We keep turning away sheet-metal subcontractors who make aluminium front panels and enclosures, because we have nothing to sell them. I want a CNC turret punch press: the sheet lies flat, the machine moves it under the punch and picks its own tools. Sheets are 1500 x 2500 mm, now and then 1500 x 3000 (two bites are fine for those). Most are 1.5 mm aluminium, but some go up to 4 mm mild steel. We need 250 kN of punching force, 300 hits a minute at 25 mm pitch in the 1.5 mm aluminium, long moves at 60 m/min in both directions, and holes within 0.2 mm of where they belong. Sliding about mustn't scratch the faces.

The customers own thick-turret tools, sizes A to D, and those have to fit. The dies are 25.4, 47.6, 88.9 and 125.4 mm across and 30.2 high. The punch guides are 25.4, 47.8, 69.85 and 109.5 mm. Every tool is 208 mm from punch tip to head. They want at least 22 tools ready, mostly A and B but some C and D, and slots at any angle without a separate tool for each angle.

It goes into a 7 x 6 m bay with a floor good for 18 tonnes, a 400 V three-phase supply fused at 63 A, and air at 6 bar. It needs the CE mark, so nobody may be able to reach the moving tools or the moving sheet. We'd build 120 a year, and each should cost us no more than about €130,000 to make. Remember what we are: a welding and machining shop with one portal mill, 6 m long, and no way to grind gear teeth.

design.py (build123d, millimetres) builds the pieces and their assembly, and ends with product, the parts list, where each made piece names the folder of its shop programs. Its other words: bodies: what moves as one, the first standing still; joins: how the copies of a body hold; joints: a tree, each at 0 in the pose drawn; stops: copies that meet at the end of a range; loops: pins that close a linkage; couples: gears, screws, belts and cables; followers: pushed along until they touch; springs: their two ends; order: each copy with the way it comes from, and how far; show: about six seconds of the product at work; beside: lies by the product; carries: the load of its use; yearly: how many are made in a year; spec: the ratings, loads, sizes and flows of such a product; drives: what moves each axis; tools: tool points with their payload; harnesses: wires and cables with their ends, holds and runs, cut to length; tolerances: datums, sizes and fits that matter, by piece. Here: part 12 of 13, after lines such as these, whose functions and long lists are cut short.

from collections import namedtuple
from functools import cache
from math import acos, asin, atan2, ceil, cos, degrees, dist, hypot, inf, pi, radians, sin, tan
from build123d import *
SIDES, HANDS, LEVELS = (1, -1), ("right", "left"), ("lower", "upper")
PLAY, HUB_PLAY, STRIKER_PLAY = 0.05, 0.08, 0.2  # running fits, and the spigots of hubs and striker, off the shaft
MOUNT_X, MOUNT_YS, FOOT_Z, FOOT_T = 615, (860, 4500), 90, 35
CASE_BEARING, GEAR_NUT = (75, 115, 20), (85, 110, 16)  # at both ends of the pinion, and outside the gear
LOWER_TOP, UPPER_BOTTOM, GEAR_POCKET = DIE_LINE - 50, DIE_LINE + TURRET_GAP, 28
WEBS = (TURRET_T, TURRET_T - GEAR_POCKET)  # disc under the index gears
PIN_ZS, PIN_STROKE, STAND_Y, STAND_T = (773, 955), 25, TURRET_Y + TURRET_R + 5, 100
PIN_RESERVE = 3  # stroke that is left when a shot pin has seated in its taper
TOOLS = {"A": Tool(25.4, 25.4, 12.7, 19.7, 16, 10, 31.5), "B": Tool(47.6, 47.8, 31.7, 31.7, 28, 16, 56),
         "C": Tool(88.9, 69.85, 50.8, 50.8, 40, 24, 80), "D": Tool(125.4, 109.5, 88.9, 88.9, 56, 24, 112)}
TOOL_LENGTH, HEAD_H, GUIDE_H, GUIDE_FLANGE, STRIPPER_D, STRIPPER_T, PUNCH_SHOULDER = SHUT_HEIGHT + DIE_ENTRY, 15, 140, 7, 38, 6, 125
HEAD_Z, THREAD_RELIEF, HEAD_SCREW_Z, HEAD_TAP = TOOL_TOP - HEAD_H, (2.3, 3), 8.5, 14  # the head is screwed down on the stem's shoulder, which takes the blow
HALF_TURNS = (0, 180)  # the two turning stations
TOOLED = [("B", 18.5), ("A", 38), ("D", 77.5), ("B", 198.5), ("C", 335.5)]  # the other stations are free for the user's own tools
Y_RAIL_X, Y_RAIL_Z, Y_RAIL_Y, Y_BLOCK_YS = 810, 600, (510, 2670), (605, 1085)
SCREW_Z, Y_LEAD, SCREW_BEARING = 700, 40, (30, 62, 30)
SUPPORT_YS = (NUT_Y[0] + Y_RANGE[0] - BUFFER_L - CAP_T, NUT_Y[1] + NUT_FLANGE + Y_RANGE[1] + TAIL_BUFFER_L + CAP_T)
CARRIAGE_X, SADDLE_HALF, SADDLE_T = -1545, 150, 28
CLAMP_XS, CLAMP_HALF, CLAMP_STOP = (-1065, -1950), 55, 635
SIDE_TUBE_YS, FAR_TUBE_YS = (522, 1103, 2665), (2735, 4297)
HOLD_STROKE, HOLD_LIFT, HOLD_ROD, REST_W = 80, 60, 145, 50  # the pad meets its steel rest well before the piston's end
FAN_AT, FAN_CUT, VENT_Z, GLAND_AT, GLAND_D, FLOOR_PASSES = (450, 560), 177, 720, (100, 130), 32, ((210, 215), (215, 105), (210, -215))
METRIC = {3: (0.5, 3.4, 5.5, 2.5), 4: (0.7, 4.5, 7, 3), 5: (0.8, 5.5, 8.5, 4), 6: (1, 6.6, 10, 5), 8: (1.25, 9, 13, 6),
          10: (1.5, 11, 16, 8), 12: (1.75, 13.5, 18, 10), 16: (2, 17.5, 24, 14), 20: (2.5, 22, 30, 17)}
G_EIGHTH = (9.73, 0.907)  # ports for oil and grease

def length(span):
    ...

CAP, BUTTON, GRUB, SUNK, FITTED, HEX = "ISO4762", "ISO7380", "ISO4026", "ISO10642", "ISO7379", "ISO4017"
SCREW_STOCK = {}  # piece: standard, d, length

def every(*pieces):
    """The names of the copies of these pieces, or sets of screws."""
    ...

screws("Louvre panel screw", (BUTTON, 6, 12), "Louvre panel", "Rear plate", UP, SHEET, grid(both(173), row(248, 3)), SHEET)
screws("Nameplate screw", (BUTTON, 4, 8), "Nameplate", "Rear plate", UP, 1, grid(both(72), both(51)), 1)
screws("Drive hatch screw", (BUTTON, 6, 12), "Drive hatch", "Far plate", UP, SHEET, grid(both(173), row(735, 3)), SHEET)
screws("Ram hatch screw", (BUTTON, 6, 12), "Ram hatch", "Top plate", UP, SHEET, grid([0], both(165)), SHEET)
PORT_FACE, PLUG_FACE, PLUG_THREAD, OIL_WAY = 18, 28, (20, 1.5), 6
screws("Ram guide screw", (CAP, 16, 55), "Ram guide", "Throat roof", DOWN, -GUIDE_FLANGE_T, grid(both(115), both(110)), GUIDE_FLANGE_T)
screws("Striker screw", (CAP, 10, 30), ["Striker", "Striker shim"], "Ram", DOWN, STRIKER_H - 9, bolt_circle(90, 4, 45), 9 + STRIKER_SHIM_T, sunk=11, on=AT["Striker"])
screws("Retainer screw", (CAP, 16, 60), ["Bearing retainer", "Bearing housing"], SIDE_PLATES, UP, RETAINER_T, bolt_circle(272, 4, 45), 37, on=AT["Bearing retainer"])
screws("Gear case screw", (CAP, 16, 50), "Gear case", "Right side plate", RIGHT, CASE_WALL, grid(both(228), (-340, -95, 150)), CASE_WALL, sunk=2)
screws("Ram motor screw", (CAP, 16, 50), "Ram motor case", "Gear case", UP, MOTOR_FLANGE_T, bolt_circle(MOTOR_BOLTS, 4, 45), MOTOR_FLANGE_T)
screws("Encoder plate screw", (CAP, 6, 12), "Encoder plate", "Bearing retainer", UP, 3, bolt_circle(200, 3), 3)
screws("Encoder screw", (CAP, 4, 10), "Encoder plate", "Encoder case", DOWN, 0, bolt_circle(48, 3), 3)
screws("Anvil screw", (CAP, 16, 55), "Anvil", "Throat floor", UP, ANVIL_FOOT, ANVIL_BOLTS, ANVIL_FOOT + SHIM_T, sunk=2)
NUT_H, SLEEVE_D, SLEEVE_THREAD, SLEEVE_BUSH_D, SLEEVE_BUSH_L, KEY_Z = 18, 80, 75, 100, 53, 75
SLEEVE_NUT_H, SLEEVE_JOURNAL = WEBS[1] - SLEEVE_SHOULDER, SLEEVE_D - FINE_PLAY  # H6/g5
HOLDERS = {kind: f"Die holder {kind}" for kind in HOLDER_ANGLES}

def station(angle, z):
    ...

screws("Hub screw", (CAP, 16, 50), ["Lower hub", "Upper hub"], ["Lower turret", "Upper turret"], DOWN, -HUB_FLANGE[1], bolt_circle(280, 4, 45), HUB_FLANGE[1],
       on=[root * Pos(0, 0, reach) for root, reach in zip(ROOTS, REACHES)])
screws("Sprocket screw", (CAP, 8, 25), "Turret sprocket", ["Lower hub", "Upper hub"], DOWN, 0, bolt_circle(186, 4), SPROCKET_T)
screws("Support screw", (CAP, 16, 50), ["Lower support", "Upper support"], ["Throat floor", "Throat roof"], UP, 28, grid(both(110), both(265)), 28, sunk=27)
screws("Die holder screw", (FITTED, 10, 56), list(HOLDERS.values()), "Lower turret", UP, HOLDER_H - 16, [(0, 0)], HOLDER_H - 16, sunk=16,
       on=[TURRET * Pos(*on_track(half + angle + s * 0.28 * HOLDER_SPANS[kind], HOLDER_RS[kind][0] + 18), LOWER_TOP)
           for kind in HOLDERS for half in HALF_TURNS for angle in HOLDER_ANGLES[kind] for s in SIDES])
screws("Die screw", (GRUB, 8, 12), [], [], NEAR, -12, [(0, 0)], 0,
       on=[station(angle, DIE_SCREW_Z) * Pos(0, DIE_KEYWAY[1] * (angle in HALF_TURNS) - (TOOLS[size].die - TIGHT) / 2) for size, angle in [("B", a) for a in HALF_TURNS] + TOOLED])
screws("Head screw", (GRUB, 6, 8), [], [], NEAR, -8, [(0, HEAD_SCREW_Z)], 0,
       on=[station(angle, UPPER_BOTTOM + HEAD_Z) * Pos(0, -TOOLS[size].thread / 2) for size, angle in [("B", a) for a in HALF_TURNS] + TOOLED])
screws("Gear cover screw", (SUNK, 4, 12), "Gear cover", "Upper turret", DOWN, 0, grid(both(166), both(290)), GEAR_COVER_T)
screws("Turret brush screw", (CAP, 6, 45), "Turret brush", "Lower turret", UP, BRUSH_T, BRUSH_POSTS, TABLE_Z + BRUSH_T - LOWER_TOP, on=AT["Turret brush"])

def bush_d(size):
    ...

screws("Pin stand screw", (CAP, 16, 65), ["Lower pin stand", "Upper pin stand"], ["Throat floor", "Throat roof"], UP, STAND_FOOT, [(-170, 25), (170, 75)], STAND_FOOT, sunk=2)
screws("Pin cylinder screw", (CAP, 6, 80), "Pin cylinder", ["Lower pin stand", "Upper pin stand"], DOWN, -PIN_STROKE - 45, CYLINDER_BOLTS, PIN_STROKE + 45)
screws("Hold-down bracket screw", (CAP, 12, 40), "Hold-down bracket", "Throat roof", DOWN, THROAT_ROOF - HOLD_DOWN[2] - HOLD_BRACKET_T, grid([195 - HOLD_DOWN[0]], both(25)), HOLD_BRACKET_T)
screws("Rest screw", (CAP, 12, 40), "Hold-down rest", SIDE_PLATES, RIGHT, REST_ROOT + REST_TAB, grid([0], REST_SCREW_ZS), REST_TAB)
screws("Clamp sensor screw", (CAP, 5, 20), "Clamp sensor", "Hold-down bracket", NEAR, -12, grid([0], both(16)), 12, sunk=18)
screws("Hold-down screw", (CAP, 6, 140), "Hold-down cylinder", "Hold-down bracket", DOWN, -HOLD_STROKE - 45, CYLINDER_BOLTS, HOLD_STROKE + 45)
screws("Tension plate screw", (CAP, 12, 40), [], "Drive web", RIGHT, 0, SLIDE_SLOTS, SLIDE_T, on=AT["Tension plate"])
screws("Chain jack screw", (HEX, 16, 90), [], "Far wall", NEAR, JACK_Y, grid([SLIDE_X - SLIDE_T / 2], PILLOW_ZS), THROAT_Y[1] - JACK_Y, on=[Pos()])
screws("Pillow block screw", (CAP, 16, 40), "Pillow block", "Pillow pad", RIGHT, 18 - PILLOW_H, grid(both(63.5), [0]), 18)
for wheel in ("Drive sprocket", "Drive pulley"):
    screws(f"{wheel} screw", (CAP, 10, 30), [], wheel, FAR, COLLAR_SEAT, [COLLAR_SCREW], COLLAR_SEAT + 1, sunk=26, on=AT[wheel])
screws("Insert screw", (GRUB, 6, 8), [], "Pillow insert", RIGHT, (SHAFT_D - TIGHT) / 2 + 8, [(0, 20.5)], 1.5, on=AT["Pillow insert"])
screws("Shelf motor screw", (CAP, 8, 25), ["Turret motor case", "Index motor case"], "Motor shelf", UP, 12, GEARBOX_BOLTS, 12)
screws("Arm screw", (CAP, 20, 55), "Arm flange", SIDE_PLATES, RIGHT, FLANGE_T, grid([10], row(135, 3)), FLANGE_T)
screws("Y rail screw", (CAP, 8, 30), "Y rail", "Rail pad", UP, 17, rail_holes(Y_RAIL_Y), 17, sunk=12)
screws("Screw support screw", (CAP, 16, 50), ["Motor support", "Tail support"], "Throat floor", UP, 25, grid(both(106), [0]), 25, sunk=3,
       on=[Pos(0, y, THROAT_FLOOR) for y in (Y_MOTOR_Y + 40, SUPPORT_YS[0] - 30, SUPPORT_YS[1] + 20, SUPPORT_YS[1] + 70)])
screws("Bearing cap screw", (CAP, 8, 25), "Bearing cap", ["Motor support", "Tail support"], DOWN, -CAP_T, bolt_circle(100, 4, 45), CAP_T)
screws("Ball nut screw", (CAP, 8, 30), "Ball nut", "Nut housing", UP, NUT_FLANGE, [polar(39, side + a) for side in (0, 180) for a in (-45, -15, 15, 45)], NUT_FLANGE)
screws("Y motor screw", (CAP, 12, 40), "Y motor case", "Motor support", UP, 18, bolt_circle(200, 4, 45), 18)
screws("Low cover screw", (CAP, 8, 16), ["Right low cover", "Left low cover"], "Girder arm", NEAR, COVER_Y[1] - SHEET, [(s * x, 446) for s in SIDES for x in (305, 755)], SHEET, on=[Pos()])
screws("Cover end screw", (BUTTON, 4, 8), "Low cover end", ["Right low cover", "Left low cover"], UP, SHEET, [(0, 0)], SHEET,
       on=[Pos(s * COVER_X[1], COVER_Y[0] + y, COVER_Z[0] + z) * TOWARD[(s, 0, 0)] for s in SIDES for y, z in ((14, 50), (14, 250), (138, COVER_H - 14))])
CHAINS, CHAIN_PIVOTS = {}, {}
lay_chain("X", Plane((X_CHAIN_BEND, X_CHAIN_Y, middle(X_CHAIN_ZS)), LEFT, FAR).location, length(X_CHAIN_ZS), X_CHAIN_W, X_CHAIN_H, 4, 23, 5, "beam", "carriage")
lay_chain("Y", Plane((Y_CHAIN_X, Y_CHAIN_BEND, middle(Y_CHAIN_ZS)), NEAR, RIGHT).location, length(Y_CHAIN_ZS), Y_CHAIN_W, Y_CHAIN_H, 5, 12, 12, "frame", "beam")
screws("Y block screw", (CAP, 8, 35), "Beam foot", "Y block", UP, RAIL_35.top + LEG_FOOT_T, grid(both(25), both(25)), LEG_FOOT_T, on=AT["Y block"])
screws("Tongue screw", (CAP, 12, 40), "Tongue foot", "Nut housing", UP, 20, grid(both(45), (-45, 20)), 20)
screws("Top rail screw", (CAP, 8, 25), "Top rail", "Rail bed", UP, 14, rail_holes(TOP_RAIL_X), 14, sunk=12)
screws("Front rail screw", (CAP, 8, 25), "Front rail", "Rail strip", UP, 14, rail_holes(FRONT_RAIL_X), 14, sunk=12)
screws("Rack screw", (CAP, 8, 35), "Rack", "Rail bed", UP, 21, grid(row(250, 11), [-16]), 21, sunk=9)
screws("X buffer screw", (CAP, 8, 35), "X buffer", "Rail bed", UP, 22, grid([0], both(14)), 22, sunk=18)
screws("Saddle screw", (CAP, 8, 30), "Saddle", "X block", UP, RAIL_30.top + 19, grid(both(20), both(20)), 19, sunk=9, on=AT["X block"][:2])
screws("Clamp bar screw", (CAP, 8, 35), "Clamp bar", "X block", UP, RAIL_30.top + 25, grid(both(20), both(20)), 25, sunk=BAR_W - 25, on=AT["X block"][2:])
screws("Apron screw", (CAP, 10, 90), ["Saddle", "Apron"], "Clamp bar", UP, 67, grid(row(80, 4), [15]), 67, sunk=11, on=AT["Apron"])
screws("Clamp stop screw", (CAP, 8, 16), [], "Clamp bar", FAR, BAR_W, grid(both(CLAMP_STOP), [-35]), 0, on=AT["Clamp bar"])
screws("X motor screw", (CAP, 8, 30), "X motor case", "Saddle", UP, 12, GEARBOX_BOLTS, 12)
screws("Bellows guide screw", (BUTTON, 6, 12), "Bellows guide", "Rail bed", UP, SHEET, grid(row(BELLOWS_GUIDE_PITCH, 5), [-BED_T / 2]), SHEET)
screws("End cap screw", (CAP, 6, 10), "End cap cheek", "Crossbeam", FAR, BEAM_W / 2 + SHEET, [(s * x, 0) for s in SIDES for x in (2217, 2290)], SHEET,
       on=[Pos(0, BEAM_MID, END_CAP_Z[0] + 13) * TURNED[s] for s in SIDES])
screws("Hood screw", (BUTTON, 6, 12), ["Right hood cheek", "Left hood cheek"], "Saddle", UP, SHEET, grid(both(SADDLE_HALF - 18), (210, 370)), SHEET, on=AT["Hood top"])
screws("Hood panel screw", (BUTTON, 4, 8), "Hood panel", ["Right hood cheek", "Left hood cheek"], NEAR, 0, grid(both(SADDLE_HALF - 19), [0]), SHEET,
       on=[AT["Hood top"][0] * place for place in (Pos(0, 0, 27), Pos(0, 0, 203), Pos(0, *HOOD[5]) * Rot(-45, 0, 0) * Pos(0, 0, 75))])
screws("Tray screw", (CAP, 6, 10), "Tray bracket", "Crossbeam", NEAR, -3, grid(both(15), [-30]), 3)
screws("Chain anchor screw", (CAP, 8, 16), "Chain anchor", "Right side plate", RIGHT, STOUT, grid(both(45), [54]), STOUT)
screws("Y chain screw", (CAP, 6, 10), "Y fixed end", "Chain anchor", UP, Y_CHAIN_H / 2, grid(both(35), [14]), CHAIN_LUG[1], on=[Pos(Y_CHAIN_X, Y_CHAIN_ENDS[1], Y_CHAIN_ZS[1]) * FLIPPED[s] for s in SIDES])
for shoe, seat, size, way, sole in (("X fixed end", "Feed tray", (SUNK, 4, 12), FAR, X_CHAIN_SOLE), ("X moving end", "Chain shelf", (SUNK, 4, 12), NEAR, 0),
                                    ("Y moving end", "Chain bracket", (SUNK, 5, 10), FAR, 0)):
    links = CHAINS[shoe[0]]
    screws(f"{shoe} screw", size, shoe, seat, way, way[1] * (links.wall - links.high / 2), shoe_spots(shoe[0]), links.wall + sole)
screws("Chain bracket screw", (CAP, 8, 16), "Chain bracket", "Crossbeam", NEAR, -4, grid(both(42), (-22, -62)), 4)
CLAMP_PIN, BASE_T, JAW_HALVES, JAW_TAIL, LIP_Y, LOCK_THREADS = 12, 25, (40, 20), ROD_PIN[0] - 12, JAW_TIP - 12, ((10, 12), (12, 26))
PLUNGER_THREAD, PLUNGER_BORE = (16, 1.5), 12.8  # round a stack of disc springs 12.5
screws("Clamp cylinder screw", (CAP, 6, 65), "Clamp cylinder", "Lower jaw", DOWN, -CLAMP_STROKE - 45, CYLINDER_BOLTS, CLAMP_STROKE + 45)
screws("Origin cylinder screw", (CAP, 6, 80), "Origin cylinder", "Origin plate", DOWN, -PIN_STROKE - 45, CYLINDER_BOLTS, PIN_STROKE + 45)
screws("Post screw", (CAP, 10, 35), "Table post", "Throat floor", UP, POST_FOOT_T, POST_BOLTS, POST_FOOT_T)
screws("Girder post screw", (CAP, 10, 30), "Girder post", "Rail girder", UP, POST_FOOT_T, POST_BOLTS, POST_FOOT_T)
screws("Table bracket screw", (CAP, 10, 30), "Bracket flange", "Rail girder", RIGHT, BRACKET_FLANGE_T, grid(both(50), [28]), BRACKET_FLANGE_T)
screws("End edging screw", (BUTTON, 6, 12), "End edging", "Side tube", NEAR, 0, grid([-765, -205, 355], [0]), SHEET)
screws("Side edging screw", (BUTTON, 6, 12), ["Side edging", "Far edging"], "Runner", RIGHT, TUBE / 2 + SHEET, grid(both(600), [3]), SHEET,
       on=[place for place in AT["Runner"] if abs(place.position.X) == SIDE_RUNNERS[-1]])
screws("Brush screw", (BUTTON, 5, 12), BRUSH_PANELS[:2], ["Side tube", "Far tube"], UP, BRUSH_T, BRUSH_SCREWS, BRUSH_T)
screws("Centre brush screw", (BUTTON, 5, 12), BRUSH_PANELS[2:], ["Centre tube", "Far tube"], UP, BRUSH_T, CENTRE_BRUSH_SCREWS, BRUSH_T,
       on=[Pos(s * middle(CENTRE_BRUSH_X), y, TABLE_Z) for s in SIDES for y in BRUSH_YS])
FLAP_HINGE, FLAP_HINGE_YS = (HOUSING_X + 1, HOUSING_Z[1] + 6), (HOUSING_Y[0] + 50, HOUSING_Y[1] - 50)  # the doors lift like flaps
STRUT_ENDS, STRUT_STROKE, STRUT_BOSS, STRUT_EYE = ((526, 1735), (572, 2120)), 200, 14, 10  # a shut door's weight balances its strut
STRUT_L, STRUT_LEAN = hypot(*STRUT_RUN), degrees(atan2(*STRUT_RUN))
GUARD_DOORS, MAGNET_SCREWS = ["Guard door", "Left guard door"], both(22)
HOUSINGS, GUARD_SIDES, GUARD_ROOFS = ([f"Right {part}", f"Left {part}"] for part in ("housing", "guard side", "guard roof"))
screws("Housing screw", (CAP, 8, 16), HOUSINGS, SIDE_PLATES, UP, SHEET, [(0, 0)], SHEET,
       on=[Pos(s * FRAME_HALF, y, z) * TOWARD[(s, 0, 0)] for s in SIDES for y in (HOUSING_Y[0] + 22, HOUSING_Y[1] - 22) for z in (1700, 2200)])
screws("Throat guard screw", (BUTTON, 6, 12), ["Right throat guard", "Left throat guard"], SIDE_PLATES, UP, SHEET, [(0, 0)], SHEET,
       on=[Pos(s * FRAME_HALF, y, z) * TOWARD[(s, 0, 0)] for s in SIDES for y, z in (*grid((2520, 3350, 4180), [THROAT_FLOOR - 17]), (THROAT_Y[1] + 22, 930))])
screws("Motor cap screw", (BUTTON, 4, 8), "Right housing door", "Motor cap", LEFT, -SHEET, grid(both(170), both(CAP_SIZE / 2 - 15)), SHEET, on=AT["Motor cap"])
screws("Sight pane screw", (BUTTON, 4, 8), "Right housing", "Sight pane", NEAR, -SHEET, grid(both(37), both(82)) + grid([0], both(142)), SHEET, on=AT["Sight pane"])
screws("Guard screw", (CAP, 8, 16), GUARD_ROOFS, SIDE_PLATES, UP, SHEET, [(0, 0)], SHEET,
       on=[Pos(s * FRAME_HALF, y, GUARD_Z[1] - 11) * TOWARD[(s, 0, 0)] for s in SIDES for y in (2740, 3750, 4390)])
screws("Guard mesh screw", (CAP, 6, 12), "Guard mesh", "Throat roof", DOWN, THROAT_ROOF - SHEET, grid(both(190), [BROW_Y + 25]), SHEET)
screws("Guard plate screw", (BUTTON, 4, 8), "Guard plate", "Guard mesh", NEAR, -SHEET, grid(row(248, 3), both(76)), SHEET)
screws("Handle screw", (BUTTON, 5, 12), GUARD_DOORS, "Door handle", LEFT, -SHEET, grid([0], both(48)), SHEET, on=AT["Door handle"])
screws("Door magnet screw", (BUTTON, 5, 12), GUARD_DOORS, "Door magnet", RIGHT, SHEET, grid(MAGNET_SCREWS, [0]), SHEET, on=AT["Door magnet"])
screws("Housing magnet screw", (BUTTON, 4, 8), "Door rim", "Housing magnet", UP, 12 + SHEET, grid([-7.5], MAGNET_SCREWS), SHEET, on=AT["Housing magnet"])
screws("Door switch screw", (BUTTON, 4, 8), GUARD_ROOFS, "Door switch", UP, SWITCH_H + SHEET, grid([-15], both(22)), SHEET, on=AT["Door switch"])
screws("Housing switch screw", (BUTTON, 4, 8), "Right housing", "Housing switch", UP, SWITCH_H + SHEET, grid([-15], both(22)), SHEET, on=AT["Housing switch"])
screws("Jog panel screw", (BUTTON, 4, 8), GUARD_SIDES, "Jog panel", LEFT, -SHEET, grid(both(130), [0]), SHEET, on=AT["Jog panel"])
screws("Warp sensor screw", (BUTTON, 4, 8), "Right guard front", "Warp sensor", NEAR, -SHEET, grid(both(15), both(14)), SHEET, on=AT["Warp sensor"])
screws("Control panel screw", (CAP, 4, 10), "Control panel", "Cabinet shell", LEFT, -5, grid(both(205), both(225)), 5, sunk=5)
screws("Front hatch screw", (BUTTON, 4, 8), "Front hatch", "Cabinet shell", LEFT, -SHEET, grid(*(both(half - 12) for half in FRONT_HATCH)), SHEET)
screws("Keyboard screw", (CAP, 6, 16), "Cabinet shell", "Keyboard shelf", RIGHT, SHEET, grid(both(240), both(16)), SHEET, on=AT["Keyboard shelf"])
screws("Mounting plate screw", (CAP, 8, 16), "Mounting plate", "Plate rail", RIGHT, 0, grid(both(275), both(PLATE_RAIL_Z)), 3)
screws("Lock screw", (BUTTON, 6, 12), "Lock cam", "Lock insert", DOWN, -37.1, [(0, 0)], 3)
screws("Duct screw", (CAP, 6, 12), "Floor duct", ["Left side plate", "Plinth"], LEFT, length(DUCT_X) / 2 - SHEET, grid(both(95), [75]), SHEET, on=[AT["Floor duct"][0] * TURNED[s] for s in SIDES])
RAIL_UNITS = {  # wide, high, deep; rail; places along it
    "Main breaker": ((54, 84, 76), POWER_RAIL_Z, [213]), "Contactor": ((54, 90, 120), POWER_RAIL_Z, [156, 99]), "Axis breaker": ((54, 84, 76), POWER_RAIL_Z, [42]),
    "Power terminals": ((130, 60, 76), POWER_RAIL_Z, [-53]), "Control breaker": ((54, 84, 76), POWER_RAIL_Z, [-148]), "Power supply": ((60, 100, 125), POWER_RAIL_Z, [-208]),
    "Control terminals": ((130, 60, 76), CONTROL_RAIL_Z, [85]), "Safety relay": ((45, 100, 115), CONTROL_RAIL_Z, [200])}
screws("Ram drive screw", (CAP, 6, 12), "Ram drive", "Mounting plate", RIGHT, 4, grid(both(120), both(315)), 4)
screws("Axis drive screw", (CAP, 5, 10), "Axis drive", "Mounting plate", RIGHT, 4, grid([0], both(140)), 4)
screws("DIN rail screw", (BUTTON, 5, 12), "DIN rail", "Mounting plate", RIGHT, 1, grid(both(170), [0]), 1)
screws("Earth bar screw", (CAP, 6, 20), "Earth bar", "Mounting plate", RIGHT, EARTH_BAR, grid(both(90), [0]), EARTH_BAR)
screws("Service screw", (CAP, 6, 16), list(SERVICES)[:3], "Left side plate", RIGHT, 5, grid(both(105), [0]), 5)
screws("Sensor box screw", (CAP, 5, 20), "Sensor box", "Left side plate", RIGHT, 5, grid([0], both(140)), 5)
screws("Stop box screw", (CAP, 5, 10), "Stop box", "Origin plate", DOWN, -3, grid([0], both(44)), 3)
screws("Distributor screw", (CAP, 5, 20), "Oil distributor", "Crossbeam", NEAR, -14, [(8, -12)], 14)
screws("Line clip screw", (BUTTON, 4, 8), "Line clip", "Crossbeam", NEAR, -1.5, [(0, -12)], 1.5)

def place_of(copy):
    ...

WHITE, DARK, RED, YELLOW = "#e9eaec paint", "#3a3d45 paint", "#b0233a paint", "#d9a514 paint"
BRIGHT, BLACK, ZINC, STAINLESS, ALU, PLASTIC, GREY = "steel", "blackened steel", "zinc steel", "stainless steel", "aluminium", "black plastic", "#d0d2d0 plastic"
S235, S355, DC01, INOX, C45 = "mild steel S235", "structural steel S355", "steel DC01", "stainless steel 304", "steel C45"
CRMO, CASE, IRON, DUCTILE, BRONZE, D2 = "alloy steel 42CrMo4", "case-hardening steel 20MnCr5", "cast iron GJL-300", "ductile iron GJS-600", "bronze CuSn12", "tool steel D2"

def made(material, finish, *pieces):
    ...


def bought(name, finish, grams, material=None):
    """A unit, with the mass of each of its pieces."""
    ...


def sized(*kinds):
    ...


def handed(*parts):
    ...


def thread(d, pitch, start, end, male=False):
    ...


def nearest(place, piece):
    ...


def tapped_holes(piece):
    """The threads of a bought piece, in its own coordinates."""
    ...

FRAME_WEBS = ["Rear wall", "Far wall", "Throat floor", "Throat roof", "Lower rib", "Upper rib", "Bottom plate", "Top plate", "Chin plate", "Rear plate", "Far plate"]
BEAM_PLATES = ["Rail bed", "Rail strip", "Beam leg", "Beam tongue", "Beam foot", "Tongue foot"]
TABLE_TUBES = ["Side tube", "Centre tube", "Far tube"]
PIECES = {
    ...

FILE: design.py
    **made("PC", "clear", "Door pane", "Rear pane"),
    **made("acetal (POM)", "#2f6fc0 plastic", "Hold-down pad"),
    **made(IRON, DARK, "Gear case", "Bearing retainer", "Motor support", "Tail support"),
    **made(DUCTILE, DARK, "Connecting rod", "Ram guide", "Bearing housing", "Lower support", "Upper support"),
    **made(DUCTILE, YELLOW, "Lower hub", "Upper hub"),
    **made(CRMO, BRIGHT, "Lower turret", "Upper turret", "Eccentric shaft", "Ram", "Anvil", "Die sleeve", "Punch sleeve", "Ram gear"),
    **made(CRMO, BLACK, *HOLDERS.values(), "Lower jaw", "Upper jaw"),
    **made(CASE, BRIGHT, "Ram pinion", "Wrist pin", "Shot pin", *sized("Guide"), "Slot guide"),
    **made("bearing steel 100Cr6", BRIGHT, "Locating bush", *sized("Guide bush")),
    **made("tool steel S7", BRIGHT, "Striker"),
    **made(D2, BRIGHT, *sized("Punch", "Die"), "Slot punch", "Slot die", "Slot stripper"),
    **made(CRMO, BLACK, *sized("Punch head")),
    **made(C45, BLACK, "Gear spacer", "Turret sprocket", "Drive sprocket", "Sun gear", "Idler gear", "Idler stud", "Lower index shaft", "Upper index shaft",
           "Upright shaft", "Bearing cap", "Nut housing", "Clamp base", "Lock spindle", "Origin pin"),
    **made(BRONZE, "bronze", "Big end bush", "Small end bush", "Ram bush", "Sleeve bush", "Pin bush"),
    **bought("levelling machine mount 200, M24, 6 t", "#2a5fa8 paint", {"Mount pad": 3500}),
    **bought("levelling machine mount 200, M24, 6 t", ZINC, {"Mount jack": 4200}),
    **bought("levelling foot 110, M16 x 120, with pad and insert for tube 80 x 3", "chrome", {"Levelling foot": 1100}),
    **bought("servo torque motor 420, 400 V, 600 Nm at 70 A, peak 2100 Nm and 63 kW, to 1200 rpm, with spring-set brake and fan", "black paint", {"Ram motor case": 224000, "Ram motor shaft": 5700}),
    **bought("servo motor 180, 400 V 5.5 kW, 26 Nm, 2000 rpm, absolute encoder", "black paint", {"Y motor case": 28000, "Y motor shaft": 1100}),
    **bought("servo motor 130, 400 V 2 kW, 3000 rpm, with planetary gearbox 10:1, backlash 3 arcmin", "black paint", {"X motor case": 15600, "X motor shaft": 870}),
    **bought("servo motor 130, 400 V 2 kW, 3000 rpm, with planetary gearbox 25:1", "black paint", {"Turret motor case": 17100, "Turret motor shaft": 870}),
    **bought("servo motor 130, 400 V 1 kW, 2000 rpm, with brake and planetary gearbox 20:1, backlash 3 arcmin", "black paint", {"Index motor case": 15600, "Index motor shaft": 870}),
    **bought("absolute encoder 58, shaft 10, 24 V", ALU, {"Encoder case": 280, "Encoder shaft": 30}),
    **bought("spherical roller bearing 23220, 100 x 180 x 60.3, sealed", BRIGHT, {"Main bearing inner": 2600, "Main bearing outer": 4200}),
    **bought("bearing locating ring 180 x 2", BRIGHT, {"Locating ring": 63}),
    **bought("cylindrical roller bearing NJ 1015, 75 x 115 x 20", BRIGHT, {"Case bearing inner": 250, "Case bearing outer": 490}),
    **bought("taper roller bearing 32020, 100 x 150 x 32", BRIGHT, {"Turret bearing inner": 680, "Turret bearing outer": 1220}),
    **bought("ball screw support bearing pair 30 x 62 x 30", BRIGHT, {"Screw bearing inner": 160, "Screw bearing outer": 290}),
    **bought("sealed ball bearing 6007-2RS, 35 x 62 x 14", BRIGHT, {"Index bearing inner": 55, "Index bearing outer": 100}),
    **bought("sealed ball bearing 6205-2RS, 25 x 52 x 15", BRIGHT, {"Idler bearing inner": 45, "Idler bearing outer": 85}),
    **bought("pillow block bearing UCP 207", "#2f5d46 paint", {"Pillow block": 1300, "Pillow insert": 280}),
    **bought("radial shaft seal 115 x 140 x 12", "black rubber", {"Shaft seal": 80}, "rubber NBR"),
    **bought("radial shaft seal 120 x 150 x 12", "black rubber", {"Hub seal": 95}, "rubber NBR"),
    **bought("rod wiper seal 140 x 170 x 15", "black rubber", {"Ram seal": 120}, "rubber NBR"),
    **bought("locknut KMK 20 with locking insert, M100 x 2", BLACK, {"Turret nut": 700}),
    **bought("locknut KMK 15 with locking insert, M75 x 2", BLACK, {"Sleeve nut": 330}),
    **bought("locknut KMK 17 with locking insert, M85 x 2", BLACK, {"Gear nut": 460}),
    **bought("precision locknut M100 x 2, 125 x 18", BLACK, {"Shaft nut": 600}),
    **bought("grease nipple DIN 71412 A, G1/8", ZINC, {"Grease nipple": 7}),
    **bought("screw plug DIN 908 M20 x 1.5 with sealing ring", ZINC, {"Case plug": 45}),
    **bought("circlip DIN 471 25 x 1.2", BLACK, {"Idler circlip": 2}, "spring steel"),
    **bought("circlip DIN 471 35 x 1.5", BLACK, {"Shaft circlip": 4}, "spring steel"),
    **bought("precision locknut M30 x 1.5", BLACK, {"Screw locknut": 110}),
    **bought("parallel key DIN 6885 A 25 x 14 x 80", BRIGHT, {"Gear key": 205}),
    **bought("parallel key DIN 6885 A 10 x 8 x 32", BRIGHT, {"Shaft key": 19}),
    **bought("parallel key DIN 6885 A 10 x 8 x 18", BRIGHT, {"Index key": 10}),
    **bought("clamp coupling 68, keyed bores 32 and 35", ALU, {"Shaft coupling": 1500}),
    **bought("beam coupling 25, clamp hubs 10 and 10", ALU, {"Encoder coupling": 28}),
    **bought("disc coupling 82, clamp hubs 35 and 25", ALU, {"Y coupling": 1300}),
    **bought("timing pulley AT10, 44 teeth without backlash, for belt 25, keyed bore 35, with cup-point set screw M6 on the key", ALU, {"Index pulley": 1060}),
    **bought("timing pulley AT10, 44 teeth without backlash, for belt 25, slit hub 35", ALU, {"Drive pulley": 1340}),
    **bought("roller chain 12B-1, 178 links, of a matched pair", BLACK, {"Turret chain": 4100}),
    **bought("endless timing belt AT10, 3420 x 25, steel cord", "black rubber", {"Index belt": 560}, "rubber PU"),
    **bought("ground ball screw 40 x 40 with flanged nut", BRIGHT, {"Ball screw": 18100, "Ball nut": 1900}),
    **bought("linear guide 35, rail 2160 with square blocks, scrapers and oil elbows", BRIGHT, {"Y rail": 13600, "Y block": 1450}),
    **bought("linear guide 30, rails 2800 and 3280 with square blocks and oil cartridges", BRIGHT, {"Top rail": 12500, "Front rail": 14700, "X block": 900}),
    **bought("hardened and ground rack, module 3, 288 teeth", BRIGHT, {"Rack": 15900}),
    **bought("ground pinion, module 3, 28 teeth, bore 32", BRIGHT, {"X pinion": 1350}),
    **bought("PU ring buffer 44 x 64 x 23", "black rubber", {"Y buffer": 45}, "rubber PU"),
    **bought("PU tube buffer 44 x 64 x 163", "black rubber", {"Tail buffer": 280}, "rubber PU"),
    **bought("round folding PU bellows 122 x 150, 56 folds, 150 to 1750", "#26272b plastic", {"Screw bellows": 700}, "rubber PU"),
    **bought("PU buffer block 40 x 56 x 40", "black rubber", {"X buffer": 100}, "rubber PU"),
    **bought("folding PU bellows 240 x 75, 88 folds, 500 to 3700", "#26272b plastic", {"Right bellows": 3000}, "rubber PU"),
    **bought("folding PU bellows 240 x 75, 72 folds, 410 to 3050", "#26272b plastic", {"Left bellows": 2450}, "rubber PU"),
    **bought("closed energy chain 106 x 70, R250, 23 links and two ends", "#33353a plastic", {"Y fixed end": 200, "Y inner link": 200, "Y outer link": 185, "Y moving end": 150}, "PA6"),
    **bought("closed energy chain 66 x 48, R80, 27 links and two ends", "#2b2c30 plastic", {"X fixed end": 50, "X inner link": 80, "X outer link": 70, "X moving end": 50}, "PA6"),
    **bought("compact air cylinder 63 x 25 with flow controls and reed switches", ALU, {"Pin cylinder": 800, "Pin rod": 200}),
    **bought("compact air cylinder 63 x 25, single-acting, with flow control and plug-in reed switch", ALU, {"Origin cylinder": 800, "Origin rod": 200}),
    **bought("compact air cylinder 63 x 80 with flow controls and reed switch", ALU, {"Hold-down cylinder": 1100, "Hold-down rod": 320}),
    **bought("compact air cylinder 63 x 10, single-acting, with flow control, rod with cross pin", ALU, {"Clamp cylinder": 650, "Clamp rod": 220}),
    **bought("T-nut DIN 508 14, M12", BLACK, {"T-nut": 45}),
    **bought("disc-spring plunger M16 x 1.5 x 23 with locking patch, stroke 1, preload 500 N", BLACK, {"Plunger case": 24, "Plunger pin": 5}),
    **bought("clamp lever 78, M10, hub with cross hole 3", "#e8622a plastic", {"Lock lever": 90}),
    **bought("brush panel 1830 x 1610, nylon bristles", PLASTIC, {"Brush panel": 24500}, "nylon bristle"),
    **bought("brush panel 1830 x 1610 with hole 34, nylon bristles", PLASTIC, {"Origin brush panel": 24500}, "nylon bristle"),
    **bought("brush panel 755 x 1610, nylon bristles", PLASTIC, {"Centre brush panel": 11000}, "nylon bristle"),
    **bought("brush panel 873 x 1610, cut for the turret, right", PLASTIC, {"Right inner brush panel": 8700}, "nylon bristle"),
    **bought("brush panel 873 x 1610, cut for the turret, left", PLASTIC, {"Left inner brush panel": 8700}, "nylon bristle"),
    **bought("brush disc 696 with two wings and four feet, nylon bristles", PLASTIC, {"Turret brush": 4000}, "nylon bristle"),
    **bought("brush panel 200 x 220 with rebate, nylon bristles", PLASTIC, {"Brush flap": 360}, "nylon bristle"),
    **bought("weld-on hinge 60", WHITE, {"Hinge pin leaf": 45, "Hinge door leaf": 30}, S235),
    **bought("weld-on draw latch 140", STAINLESS, {"Latch base": 55, "Latch lever": 90}, INOX),
    **bought("weld-on keeper for draw latch 140", STAINLESS, {"Latch keeper": 25}, INOX),
    **bought("cam lock 22 for double-bit key", "chrome", {"Lock barrel": 85, "Lock insert": 40}),
    **bought("self-adhesive EPDM foam gasket 16 x 11, 4.9 m", "black rubber", {"Door gasket": 130}, "foam"),
    **bought("cam 42 for lock 22", ZINC, {"Lock cam": 20}),
    **bought("gas spring 10/22 with eyes, stroke 200, 588 long, damped, with valve: 850 N right, 650 N left", "black paint", {"Strut tube": 300, "Strut rod": 230}),
    **bought("shoulder screw 8 x 10, M6", BLACK, {"Strut pin": 11}),
    **bought("bow handle 96, M5", PLASTIC, {"Door handle": 50}),
    **bought("coded safety door switch 24 V 4 W with 500 N permanent-magnet guard lock, power to release", "#d9b310 plastic", {"Door switch": 300}),
    **bought("coded safety door switch 24 V with 30 N holding magnet", "#d9b310 plastic", {"Housing switch": 150}),
    **bought("coded door magnet with two threaded inserts", "#d9b310 plastic", {"Door magnet": 60, "Housing magnet": 60}),
    **bought("switch plate with 8 push buttons, 24 V", PLASTIC, {"Jog panel": 900}),
    **bought("optical sheet warp sensor 24 V", PLASTIC, {"Warp sensor": 90}),
    **bought("laser distance switch 24 V with lead", PLASTIC, {"Clamp sensor": 60}),
    **bought("CNC with 17 inch touch screen, 24 V 60 W", "#4a4f56 plastic", {"Control panel": 9000}),
    **bought("industrial keyboard on its shelf", "#7d848c plastic", {"Keyboard shelf": 4500}),
    **bought("handwheel pendant with magnet back", "#4a4f56 plastic", {"Handwheel": 600}),
    **bought("emergency stop button 22, two break contacts", "#c8201e plastic", {"Stop button": 70}),
    **bought("emergency stop button in yellow box with M12 socket, two break contacts", "#d9b310 plastic", {"Stop box": 220}),
    **bought("lockable handle for main switch, for hole 22", "#d9b310 plastic", {"Main switch": 120}),
    **bought("main switch contact block 400 V 80 A, three poles and earth terminal", GREY, {"Switch block": 280}),
    **bought("circuit breaker 400 V, three poles, C 63 A, two wires a terminal", GREY, {"Main breaker": 380}, "PA6"),
    **bought("circuit breaker 400 V, three poles, C 20 A", GREY, {"Axis breaker": 360}, "PA6"),
    **bought("circuit breaker 400 V, three poles and earth terminal, C 4 A, two wires a terminal", GREY, {"Control breaker": 360}, "PA6"),
    **bought("contactor 400 V 65 A with mirror contact, coil 24 V 4 W, two wires a terminal", GREY, {"Contactor": 950}, "PA6"),
    **bought("power supply 3 x 400 V to 24 V 20 A for DIN rail", "#8d949c plastic", {"Power supply": 900}, "PA6"),
    **bought("safety relay 24 V, three two-channel inputs, access input, delayed make and break outputs", "#d9b310 plastic", {"Safety relay": 350}, "PA6"),
    **bought("terminal strip, 20 x 6 mm2, bridged by phase, with earth terminals", "#8d949c plastic", {"Power terminals": 320}, "PA6"),
    **bought("terminal strip, 25 x 2.5 mm2, bridged in four groups, each 24 V outlet fused 4 A", "#2f6fc0 plastic", {"Control terminals": 250}, "PA6"),
    **bought("DIN rail 35 x 7.5, 480 long", ZINC, {"DIN rail": 165}, S235),
    **bought("slotted wiring duct 60 x 80 and 40 x 80, self-adhesive, 4.9 m", "#8d949c plastic", {"Wiring duct": 2400}, "PVC"),
    **bought("board carrier shell 118 for boards 100 wide, for DIN rail", "#3f8f55 plastic", {"Board carrier": 110}, "PA6"),
    **bought("earth bar 16 x 16 x 200, seven terminals", "brass", {"Earth bar": 430}, "brass C360"),
    **bought("weld-on earth stud M6 with collar and nut", "copper", {"Earth stud": 8}, S235),
    **bought("filter fan 204, 24 V 18 W, 180 m3/h, snap-in", GREY, {"Filter fan": 1100}, "ABS"),
    **bought("outlet filter 380 x 170 in self-adhesive frame", GREY, {"Outlet filter": 180}),
    **bought("cable gland M32 for 18 to 25", GREY, {"Supply gland": 35}, "PA6"),
    **bought("gland locknut M32 x 1.5", GREY, {"Gland nut": 5}, "PA6"),
    **bought("snap bushing for hole 80", PLASTIC, {"Snap bush": 9}, "PA6"),
    **bought("hooded foot switch 24 V with lead", "#d9b310 paint", {"Foot switch": 1400}),
    **bought("passive distributor, ten M12 sensor ports, six safety ports in series, two of them with the locks' release line, and two switched ports", PLASTIC, {"Sensor box": 760}),
    **bought("bulkhead air plug DN 7.2, M22 x 1, push-in 12", "brass", {"Air inlet": 120}),
    **bought("swivel elbow G1/8 for oil hose 4 or 6, with a metering valve where no distributor feeds it", "brass", {"Oil elbow": 35}),
    **bought("oil brush 8 with metering valve, G1/8, push-in 4", "brass", {"Rack oiler": 45}),
    **bought("oil distributor with five metering valves", "brass", {"Oil distributor": 120}),
    **bought("air check valve G1/8, push-in 6", "brass", {"Check valve": 30}),
    **bought("P-clip 8", ZINC, {"Line clip": 4}),
    **bought("ring nut M22 x 1", PLASTIC, {"Panel nut": 3}),
    **bought("servo drive 400 V 70 A with fan, infeed limited to 30 A, and capacitor bank for peaks of 63 kW", "#4a4f56 plastic", {"Ram drive": 48000}),
    **bought("servo drive 400 V 5.5 kW with safe torque off", "#4a4f56 plastic", {"Axis drive": 4200}),
    **bought("air unit G1/2: lockable shut-off, filter, regulator, gauge, branch for clamps and origin pin, then safety dump and soft-start valve 24 V 3 W, pressure switch", ALU, {"Air unit": 1800}),
    **bought("manifold of four 5/2 solenoid valves, 24 V 2 W each, with twin push-in outlets and silencers; the valves of clamps and origin pin on a supply port of their own, the clamps' normally open and with a pressure switch", ALU, {"Valve manifold": 1600}),
    **bought("oil lubricator 2 l, 24 V 30 W, with level and pressure switch", "#d8d2b8 plastic", {"Lubricator": 3000}),
    **bought("eye bolt DIN 580 M12", ZINC, {"Eye bolt": 180}),
    "Mount nut": {"bought": "ISO4032 M24"}, "Eye nut": {"bought": "ISO4032 M12"},
    "Dowel": {"bought": "ISO2338 12x50"}, "Punch key": {"bought": "ISO2338 6x24"}, "Float pin": {"bought": "ISO2338 12x110"}, "Jaw pin": {"bought": "ISO2338 12x80"},
    "Lever pin": {"bought": "ISO2338 3x20"},
    **{name: {"bought": f"{standard} M{d}x{long}", "finish": ZINC if standard == BUTTON else BLACK} for name, (standard, d, long) in SCREW_STOCK.items()},
    **bought("fitted shoulder screw ISO 7379 12 x 40, M10", BLACK, {"Fitted screw M10x56": 62}),
}
PIECES["Idler circlip"]["flexible"] = PIECES["Shaft circlip"]["flexible"] = True
for size, lift, strip, grams in (("A", 2, 600, 150), ("B", 5, 1500, 480), ("C", 10, 2500, 980), ("D", 25, 4000, 1950)):
    PIECES |= bought(f"wave spring {bush_d(size) - 3} outside, free length 50, {lift} N/mm", BRIGHT, {f"Lifter spring {size}": grams // 10}, "spring steel")
    PIECES |= bought(f"disc spring stack {TOOLS[size].head} outside, free length {HEAD_Z - GUIDE_H + 1}, {strip} N/mm", BLACK, {f"Stripping spring {size}": grams}, "spring steel")
    shank = TOOLS[size].thread
    PIECES[f"Punch {size}"]["threads"] = [thread(shank, 1.5, (0, 0, HEAD_Z + THREAD_RELIEF[1]), (0, 0, TOOL_LENGTH - 1), male=True)]
    PIECES[f"Punch head {size}"]["threads"] = [thread(shank, 1.5, (0, 0, 0), (0, 0, HEAD_H))]
PIECES["Slot punch"]["threads"] = PIECES["Punch B"]["threads"]
for piece, d, pitch, z0, z1, male in [
        ("Mount jack", 24, 3, FOOT_Z, 165, True), ("Eye bolt", 12, 1.75, 0, -20, True), ("T-nut", 12, 1.75, 8, -8, False),
        ("Lock lever", 10, 1.5, 0, 17, False), ("Turret nut", 100, 2, 0, NUT_H, False), ("Screw locknut", 30, 1.5, 0, 18, False),
        ("Ball screw", 30, 1.5, -SCREW_BEARING[2], -52, True), ("Ball screw", 30, 1.5, length(SUPPORT_YS) + SCREW_BEARING[2], length(SUPPORT_YS) + 52, True),
        ("Pin rod", 10, 1.5, 55, 70, True), ("Origin rod", 10, 1.5, 55, 70, True), ("Hold-down rod", 10, 1.5, HOLD_ROD, HOLD_ROD + 15, True),
        ("Sleeve nut", SLEEVE_THREAD, 2, 0, SLEEVE_NUT_H, False), *((sleeve, SLEEVE_THREAD, 2, -WEBS[1], SLEEVE_NUT_H - WEBS[1], True) for sleeve in ("Die sleeve", "Punch sleeve")),
        ("Strut pin", 6, 1, 0, -11, True), ("Strut boss", 6, 1, STRUT_BOSS, 0, False), ("Stop button", 22, 1, 0, -40, True), ("Main switch", 22, 1, 0, -60, True),
        ("Gear nut", GEAR_NUT[0], 2, 0, GEAR_NUT[2], False), ("Plunger case", *PLUNGER_THREAD, 1, BASE_T - 1, True),
        ("Shaft nut", 100, 2, 0, 18, False), ("Grease nipple", *G_EIGHTH, 0, -6, True), ("Case plug", *PLUG_THREAD, 0, -14, True), ("Fitted screw M10x56", 10, 1.5, -40, -56, True),
        ("Lock barrel", 22, 1, 0, -34, True), ("Panel nut", 22, 1, 0, 6, False), ("Switch block", 22, 1, -30, -61, False),
        ("Air inlet", 22, 1, 0, -28, True), ("Supply gland", GLAND_D, 1.5, 0, -11, True), ("Gland nut", GLAND_D, 1.5, 0, 6, False),
        *((fitting, *G_EIGHTH, 0, -6, True) for fitting in ("Oil elbow", "Rack oiler", "Check valve"))]:
    PIECES[piece].setdefault("threads", []).append(thread(d, pitch, (0, 0, z0), (0, 0, z1), male))
for piece, entry in PIECES.items():
    if "bought" in entry and tapped_holes(piece):
        entry["threads"] = tapped_holes(piece)


def share(k, *pieces, of=2):
    """The k-th of so many equal shares of each piece's copies: right and left, lower and upper, first and second."""
    return [name for names in map(every, pieces) for name in names[k * len(names) // of:(k + 1) * len(names) // of]]


def within(xs, ys, *pieces):
    return [name for name in every(*pieces) if min(xs) < place_of(name).position.X < max(xs) and ys[0] < place_of(name).position.Y < ys[1]]


def each(names, piece, how):
    """Joins each copy to the nearest copy of the piece."""
    return [[name, f"{piece}-{nearest(place_of(name), piece) + 1}", how] for name in (every(names) if isinstance(names, str) else names)]


def all_to(names, others, how):
    return [[name, other, how] for name in names for other in others]


def in_turn(piece, other, how):
    return [[*pair, how] for pair in zip(every(piece), every(other))]


def chain_copies(axis):
    """From the fixed end to the moving one."""
    return [f"{axis} fixed end-1", *(f"{axis} {('inner', 'outer')[k % 2]} link-{k // 2 + 1}" for k in range(len(CHAIN_PIVOTS[axis]) - 1)), f"{axis} moving end-1"]


def tool_set(seat, size, angle):
    """The body in which a station's tool slides, its place, and the names of its copies."""
    place = station(angle, UPPER_BOTTOM)
    cutting = ("Slot punch", "Slot guide", "Slot die") if angle in HALF_TURNS else (f"Punch {size}", f"Guide {size}", f"Die {size}")
    return ToolSet(seat, place, *(f"{piece}-{nearest(place, piece) + 1}" for piece in (*cutting, f"Punch head {size}", f"Lifter spring {size}", f"Stripping spring {size}")))


ToolSet = namedtuple("ToolSet", "seat place punch guide die head lifter_spring stripping_spring")
TOOL_SETS = [tool_set(f"upper sleeve {k + 1}", "B", angle) for k, angle in enumerate(HALF_TURNS)] + [tool_set("upper turret", *tooled) for tooled in TOOLED]
LINKS = {axis: {f"{axis.lower()} link {k + 1}": [copy] for k, copy in enumerate(chain_copies(axis)[1:-1])} for axis in CHAINS}
TABLES = {f"{hand} {kind} table": ((s * xs[0], s * xs[1]), ys) for hand, s in zip(HANDS, SIDES)
          for kind, xs, ys in (("centre", (0, Y_RAIL_X), (0, 2700)), ("side", (Y_RAIL_X, inf), (0, 2700)), ("far", (0, inf), (2700, inf)))}
DOWELS = [every("Dowel")[k:k + 4] for k in (0, 4, 8)]  # lower turret, upper turret, gear case
ON_UPRIGHT = ["Upright shaft", "Shaft key", "Shaft coupling", "Pillow insert", "Insert screw"]
BODIES = {
    "frame": [],
    "slug bin": every("Slug bin"),
    "eccentric": every("Eccentric shaft", "Main bearing inner", "Shaft nut", "Gear spacer", "Ram gear", "Gear key", "Gear nut", "Encoder shaft", "Encoder coupling") + ["Case bearing inner-3"],
    "ram rotor": every("Ram motor shaft", "Ram pinion") + every("Case bearing inner")[:2],
    "rod": every("Connecting rod", "Big end bush", "Small end bush") + ["Oil elbow-1"],
    "ram": every("Ram", "Wrist pin", "Striker", "Striker shim", "Striker screw"),
    "y screw": every("Ball screw", "Screw bearing inner", "Screw locknut", "Y coupling", "Y motor shaft"),
    "beam": every("Crossbeam", *BEAM_PLATES, "Y block", "Y block screw", "Ball nut", "Nut housing", "Ball nut screw", "Tongue screw", "Top rail", "Front rail", "Top rail screw", "Front rail screw",
                  "Rack", "Rack screw", "X buffer", "X buffer screw", "End cap", "End cap cheek", "End cap screw", "Chain tray", "Feed tray", "Tray bracket", "Tray screw",
                  "Chain bracket", "Bracket gusset", "Chain bracket screw", "Y moving end", "Y moving end screw", "X fixed end", "X fixed end screw", "Left bellows",
                  "Bellows guide", "Bellows guide screw", "Oil distributor", "Distributor screw", "Line clip", "Line clip screw") + ["Oil elbow-3", "Earth stud-2"],
    "carriage": every("Saddle", "Apron", "Clamp bar", "X block", "Saddle screw", "Clamp bar screw", "Apron screw", "Clamp stop screw", "X motor case", "X motor screw", "Rack oiler",
                      "Hood top", "Hood panel", *handed("hood cheek"), "Chain shelf", "Hood screw", "Hood panel screw", "X moving end", "X moving end screw", "Right bellows"),
    "x pinion": every("X motor shaft", "X pinion"),
    "origin pin": every("Origin rod", "Origin pin"),
    "turret shaft": [*share(0, *ON_UPRIGHT), *every("Turret motor shaft", "Drive sprocket", "Drive sprocket screw")],
    "index shaft": [*share(1, *ON_UPRIGHT), *every("Index motor shaft", "Drive pulley", "Drive pulley screw")],
    "lower turret": [*every("Lower turret", "Lower hub", *HOLDERS.values(), "Die holder screw", *sized("Die"), "Turret brush", "Turret brush screw"), *every("Die screw")[2:]],
    "upper turret": every("Upper turret", "Upper hub", "Gear cover", "Gear cover screw", *sized("Guide bush")),
    "cabinet door": [*every("Cabinet door", "Door gasket", "Lock barrel", "Outlet filter"), "Panel nut-4", "Earth stud-4", *share(4, "Hinge door leaf", of=5)],
    "cabinet lock": every("Lock insert", "Lock cam", "Lock screw"),
    **LINKS["X"], **LINKS["Y"],
}
for k, (level, hand) in enumerate(zip(LEVELS, HANDS)):
    n = k + 1
    BODIES[f"{level} turret"] += share(k, "Turret bearing outer", "Turret sprocket", "Sprocket screw", "Hub screw", "Locating bush", "Idler stud", "Idler bearing inner", "Sleeve bush")
    BODIES[f"{level} turret"] += [*share(k, "Hub seal", "Idler circlip"), f"Grease nipple-{n + 2}"]
    BODIES |= {
        f"{level} sun": [f"{level.title()} index shaft-1", *share(k, "Index pulley", "Index key", "Sun gear", "Index bearing inner", "Shaft circlip")],
        f"lower idler {n}": share(k, "Idler gear", "Idler bearing outer", of=4),
        f"upper idler {n}": share(k + 2, "Idler gear", "Idler bearing outer", of=4),
        f"lower sleeve {n}": [*share(k, "Die sleeve", "Slot die"), every("Die screw")[k], f"Sleeve nut-{n}"],
        f"upper sleeve {n}": [f"Punch sleeve-{n}", f"Sleeve nut-{n + 2}"],
        f"{level} pin": share(k, "Pin rod", "Shot pin"),
        f"{hand} hold-down": share(k, "Hold-down rod", "Hold-down pad"),
        f"clamp {n}": share(k, "Clamp base", "Float pin", "T-nut", "Plunger case"),
        f"plunger {n}": share(k, "Plunger pin"),
        f"clamp lock {n}": share(k, "Lock spindle", "Lock lever", "Lever pin"),
        f"lower jaw {n}": share(k, "Lower jaw", "Jaw pin", "Clamp cylinder", "Clamp cylinder screw"),
        f"upper jaw {n}": share(k, "Upper jaw"),
        f"grip {n}": share(k, "Clamp rod"),
        f"{hand} housing door": [f"{hand.title()} housing door-1", f"Door rim-{n}", f"Door channel-{n}", f"Latch keeper-{n}", *share(k, "Hinge door leaf", of=5), *share(2 * k + 1, "Strut boss", "Strut pin", of=4),
                                 *every("Motor cap", "Cap grille", "Motor cap screw", "Housing magnet", "Housing magnet screw") * (k == 0)],
        f"{hand} strut rod": share(k, "Strut rod"),
        f"{hand} strut": share(k, "Strut tube"),
        f"{hand} latch": share(k, "Latch lever"),
        f"{hand} guard door": [*every(GUARD_DOORS[k]), *share(k, "Door pane", "Door handle", "Handle screw", "Door magnet", "Door magnet screw"), *share(k + 2, "Hinge door leaf", of=5)],
    }

for k, tool in enumerate(TOOL_SETS):
    BODIES[tool.seat].append(tool.lifter_spring)
    BODIES[f"guide {k + 1}"] = [tool.guide, *every("Slot stripper")[k:k + 1], tool.stripping_spring]
    BODIES[f"punch {k + 1}"] = [tool.punch, *every("Punch key")[k:k + 1], tool.head, every("Head screw")[k]]

JOINS = [
    *all_to(every(*FRAME_WEBS), ["Left side plate-1"], "weld"),
    *all_to(every(*(web for web in FRAME_WEBS if "rib" not in web)), ["Right side plate-1"], "weld"),
    *each("Lower rib", "Throat floor", "weld"), *each("Upper rib", "Throat roof", "weld"), *each("Drive web", "Far wall", "weld"), *each("Lifting lug", "Top plate", "weld"),
    *each("Foot gusset", "Foot plate", "weld"), *in_turn("Girder arm", "Arm flange", "weld"), *in_turn("Rail pad", "Rail girder", "weld"),
    *all_to(every("Rail bed", "Rail strip", "Beam leg", "Beam tongue"), ["Crossbeam-1"], "weld"), *in_turn("Beam foot", "Beam leg", "weld"), *in_turn("Tongue foot", "Beam tongue", "weld"),
    *each("Pillow pad", "Tension plate", "weld"), *in_turn("Motor shelf", "Tension plate", "weld"),
    *in_turn("Table leg", "Leg plate", "weld"), *in_turn("Levelling foot", "Table leg", "press"),
    *in_turn("Bracket post", "Bracket arm", "weld"), *in_turn("Bracket flange", "Bracket arm", "weld"), *in_turn("Table gusset", "Bracket arm", "weld"), *in_turn("Table gusset", "Bracket post", "weld"),
    *each("End cap cheek", "End cap", "weld"), *all_to(every(*handed("hood cheek")), ["Hood top-1"], "weld"), *all_to([*every("Tray bracket")[:2], "Feed tray-1"], ["Chain tray-1"], "weld"), ["Tray bracket-3", "Feed tray-1", "weld"],
    *in_turn("Bracket gusset", "Chain bracket", "weld"), *in_turn("Chain shelf", "Left hood cheek", "weld"), *in_turn("Cap grille", "Motor cap", "weld"),
    *all_to(every("Cabinet floor", "Cabinet roof", "Plate rail") + share(4, "Hinge pin leaf", of=5), ["Cabinet shell-1"], "weld"), *each("Plinth", "Cabinet floor", "weld"),
    *all_to(share(4, "Hinge door leaf", of=5), ["Cabinet door-1"], "weld"), *in_turn("Handwheel", "Cabinet shell", "magnet"),
    *all_to(every("Big end bush", "Small end bush"), ["Connecting rod-1"], "press"), *in_turn("Wrist pin", "Ram", "press"), *in_turn("Ram bush", "Ram guide", "press"),
    *all_to(every("Main bearing inner", "Ram gear"), ["Eccentric shaft-1"], "press"), *in_turn("Shaft seal", "Bearing housing", "press"),
    *([*pair, "press"] for pair in zip(every("Case bearing inner"), every("Ram pinion", "Ram pinion", "Eccentric shaft"))), *all_to(DOWELS[2], ["Right side plate-1"], "press"),
    *([*pair, "press"] for pair in zip(every("Case bearing outer"), every("Right side plate", "Gear case", "Gear case"))),
    *in_turn("X pinion", "X motor shaft", "press"), *in_turn("Ram seal", "Ram guide", "press"),
    *in_turn("Idler bearing outer", "Idler gear", "press"), *in_turn("Idler bearing inner", "Idler stud", "press"), *in_turn("Idler circlip", "Idler stud", "snap"),
    *in_turn("Slot stripper", "Slot guide", "press"), *in_turn("Punch key", "Slot punch", "press"),
    *in_turn("Float pin", "Clamp base", "press"), *in_turn("Jaw pin", "Lower jaw", "press"), *in_turn("Lever pin", "Lock lever", "press"),
    *each(every("Drive sprocket", "Drive pulley"), "Upright shaft", "clamp"), *all_to(every("Encoder coupling"), every("Eccentric shaft", "Encoder shaft"), "clamp"),
    *all_to(every("Y coupling"), every("Ball screw", "Y motor shaft"), "clamp"), *in_turn("Shaft coupling", "Upright shaft", "clamp"),
    ["Cabinet sill-1", "Cabinet floor-1", "weld"], ["Cabinet sill-2", "Cabinet roof-1", "weld"], *in_turn("Door gasket", "Cabinet door", "glue"),
    *([*pair, "rests"] for pair in zip(every("Brush flap"), every(*handed("inner brush panel")))), ["Tail buffer-1", "Bearing cap-2", "glue"],
    *in_turn("Y buffer", "Bearing cap", "glue"), *([*pair, "glue"] for pair in zip(every("Door pane"), every(*GUARD_DOORS))),
    *([*pair, "weld"] for pair in zip(every("Cable trough"), ("Rear wall-1", "Upper rib-2", "Far wall-1"))),
    ["Far conduit-1", "Far tube-3", "weld"], ["Far conduit-1", "Far tube-4", "weld"], ["Side conduit-1", "Side tube-6", "weld"],
    *([f"{base}-1", copy, "weld"] for copy, base in zip(every("Long ladder", "Short ladder", "Earth stud"), (
        "Right side plate", "Rear wall", "Left side plate", "Far wall", "Right side plate", "Rail bed", "Cabinet shell", "Cabinet door"))),
    *each(every(*RAIL_UNITS, "Board carrier"), "DIN rail", "snap"), *in_turn("Wiring duct", "Mounting plate", "glue"), *in_turn("Filter fan", "Cabinet shell", "snap"),
    *([bush, f"{sheet}-1", "snap"] for bush, sheet in zip(every("Snap bush"), GUARD_ROOFS + ["Cabinet floor"] * len(FLOOR_PASSES))), *in_turn("Outlet filter", "Cabinet door", "glue"),
]
for k, (level, hand) in enumerate(zip(("Lower", "Upper"), ("Right", "Left"))):
    JOINS += [
        *all_to(share(k, "Doubler", "Foot plate", "Foot gusset"), [f"{hand} side plate-1"], "weld"), *all_to(share(k, "Girder arm"), share(k, "Rail girder"), "weld"),
        *all_to(share(k, "Side deck"), share(k, "Side tube")[:1], "weld"), *all_to(share(k, "Centre deck"), share(k, "Centre tube")[:1], "weld"),
        *all_to([f"{hand} guard front-1", f"{hand} guard roof-1", *share(k + 2, "Hinge pin leaf", of=5)], [f"{hand} guard side-1"], "weld"),
        *all_to(share(k, "Rear pane"), [f"{hand} guard side-1"], "glue"), *all_to(share(k + 2, "Hinge door leaf", of=5), every(GUARD_DOORS[k]), "weld"),
        *all_to(share(k, "Hinge pin leaf", of=5) + share(k, "Latch base") + share(k, "Strut boss")[:1], [f"{hand} housing-1"], "weld"),
        *all_to(share(k, "Hinge door leaf", of=5) + share(k, "Door channel", "Latch keeper") + share(k, "Strut boss")[1:] + [f"{hand} housing door-1"], share(k, "Door rim"), "weld"),
        *all_to(share(k, "Locating bush", "Idler stud", "Sleeve bush"), [f"{level} turret-1"], "press"), *all_to(share(k, "Turret bearing outer", "Hub seal"), [f"{level} hub-1"], "press"),
        *all_to(share(k, "Turret bearing inner", "Index bearing outer"), [f"{level} support-1"], "press"), *all_to(share(k, "Pin bush"), [f"{level} pin stand-1"], "press"),
        *all_to(share(k, "Index bearing inner", "Sun gear", "Index pulley"), [f"{level} index shaft-1"], "press"),
        *all_to(share(k, "Shaft circlip"), [f"{level} index shaft-1"], "snap"), *all_to(DOWELS[k], [every("Throat floor", "Throat roof")[k]], "press"),
        [f"Shaft coupling-{k + 1}", every("Turret motor shaft", "Index motor shaft")[k], "clamp"],
    ]
JOINS += all_to(every(*sized("Guide bush")), ["Upper turret-1"], "press")
for region in TABLES.values():
    tubes = within(*region, *TABLE_TUBES)
    JOINS += all_to(within(*region, "Runner"), tubes[-2:], "weld") + all_to(within(*region, "Short runner"), tubes[:2], "weld")
    for name in within(*region, "Leg plate", "Table post", "Girder post", "Bracket post", "Origin plate"):
        at = place_of(name).position
        over = [tube_ for tube_ in tubes if abs(place_of(tube_).position.Y - at.Y) < 1] or within(*region, "Short runner" if at.Y < SIDE_TUBE_YS[1] else "Runner")
        JOINS.append([name, min(over, key=lambda runner: abs(place_of(runner).position.X - at.X)), "weld"])


def joint(name, kind, on, place, axis, span=None, moves=None, **more):
    return {"name": name, "type": kind, "on": on, "moves": moves or name, "at": [round(v, 3) for v in place.position], "axis": list(axis), **({"range": list(span)} if span else {}), **more}


def stop(name, at, *between):
    return {"joint": name, "at": at, "between": list(between)}


def couple(follows, drive, ratio, *between, **more):
    return {"follows": follows, "drive": drive, **({"ratio": ratio} if ratio else {}), "between": list(between), **more}


def drive(name, case, output, rated, peak, speed, **more):
    return {"joint": name, "by": [case, output], "rated": rated, "peak": peak, "speed": speed, **more}


PIN_TRAVEL, GRIP, PUNCH_TRAVEL = PIN_STROKE - PIN_RESERVE, 7.4, 13
PINS_IN, PINS_OUT = ({f"{level} pin": at for level in LEVELS} for at in (0, PIN_TRAVEL))
CLAMP_END, CLAMP_GAP = CLAMP_STOP - METRIC[8][2] / 2 - CLAMP_HALF, CLAMP_XS[0] - CLAMP_XS[1] - 2 * CLAMP_HALF
CLAMP_RANGES = [(-CLAMP_GAP, CARRIAGE_X + CLAMP_END - CLAMP_XS[0]), (CARRIAGE_X - CLAMP_END - CLAMP_XS[1], CLAMP_GAP)]
FLAP_ARMS = [hypot(x - FLAP_HINGE[0], z - FLAP_HINGE[1]) for x, z in STRUT_ENDS]
FLAP_SWING = round(length([degrees(acos((hypot(*FLAP_ARMS) ** 2 - long ** 2) / (2 * FLAP_ARMS[0] * FLAP_ARMS[1]))) for long in (STRUT_L, STRUT_L + STRUT_STROKE - PLAY)]), 2)
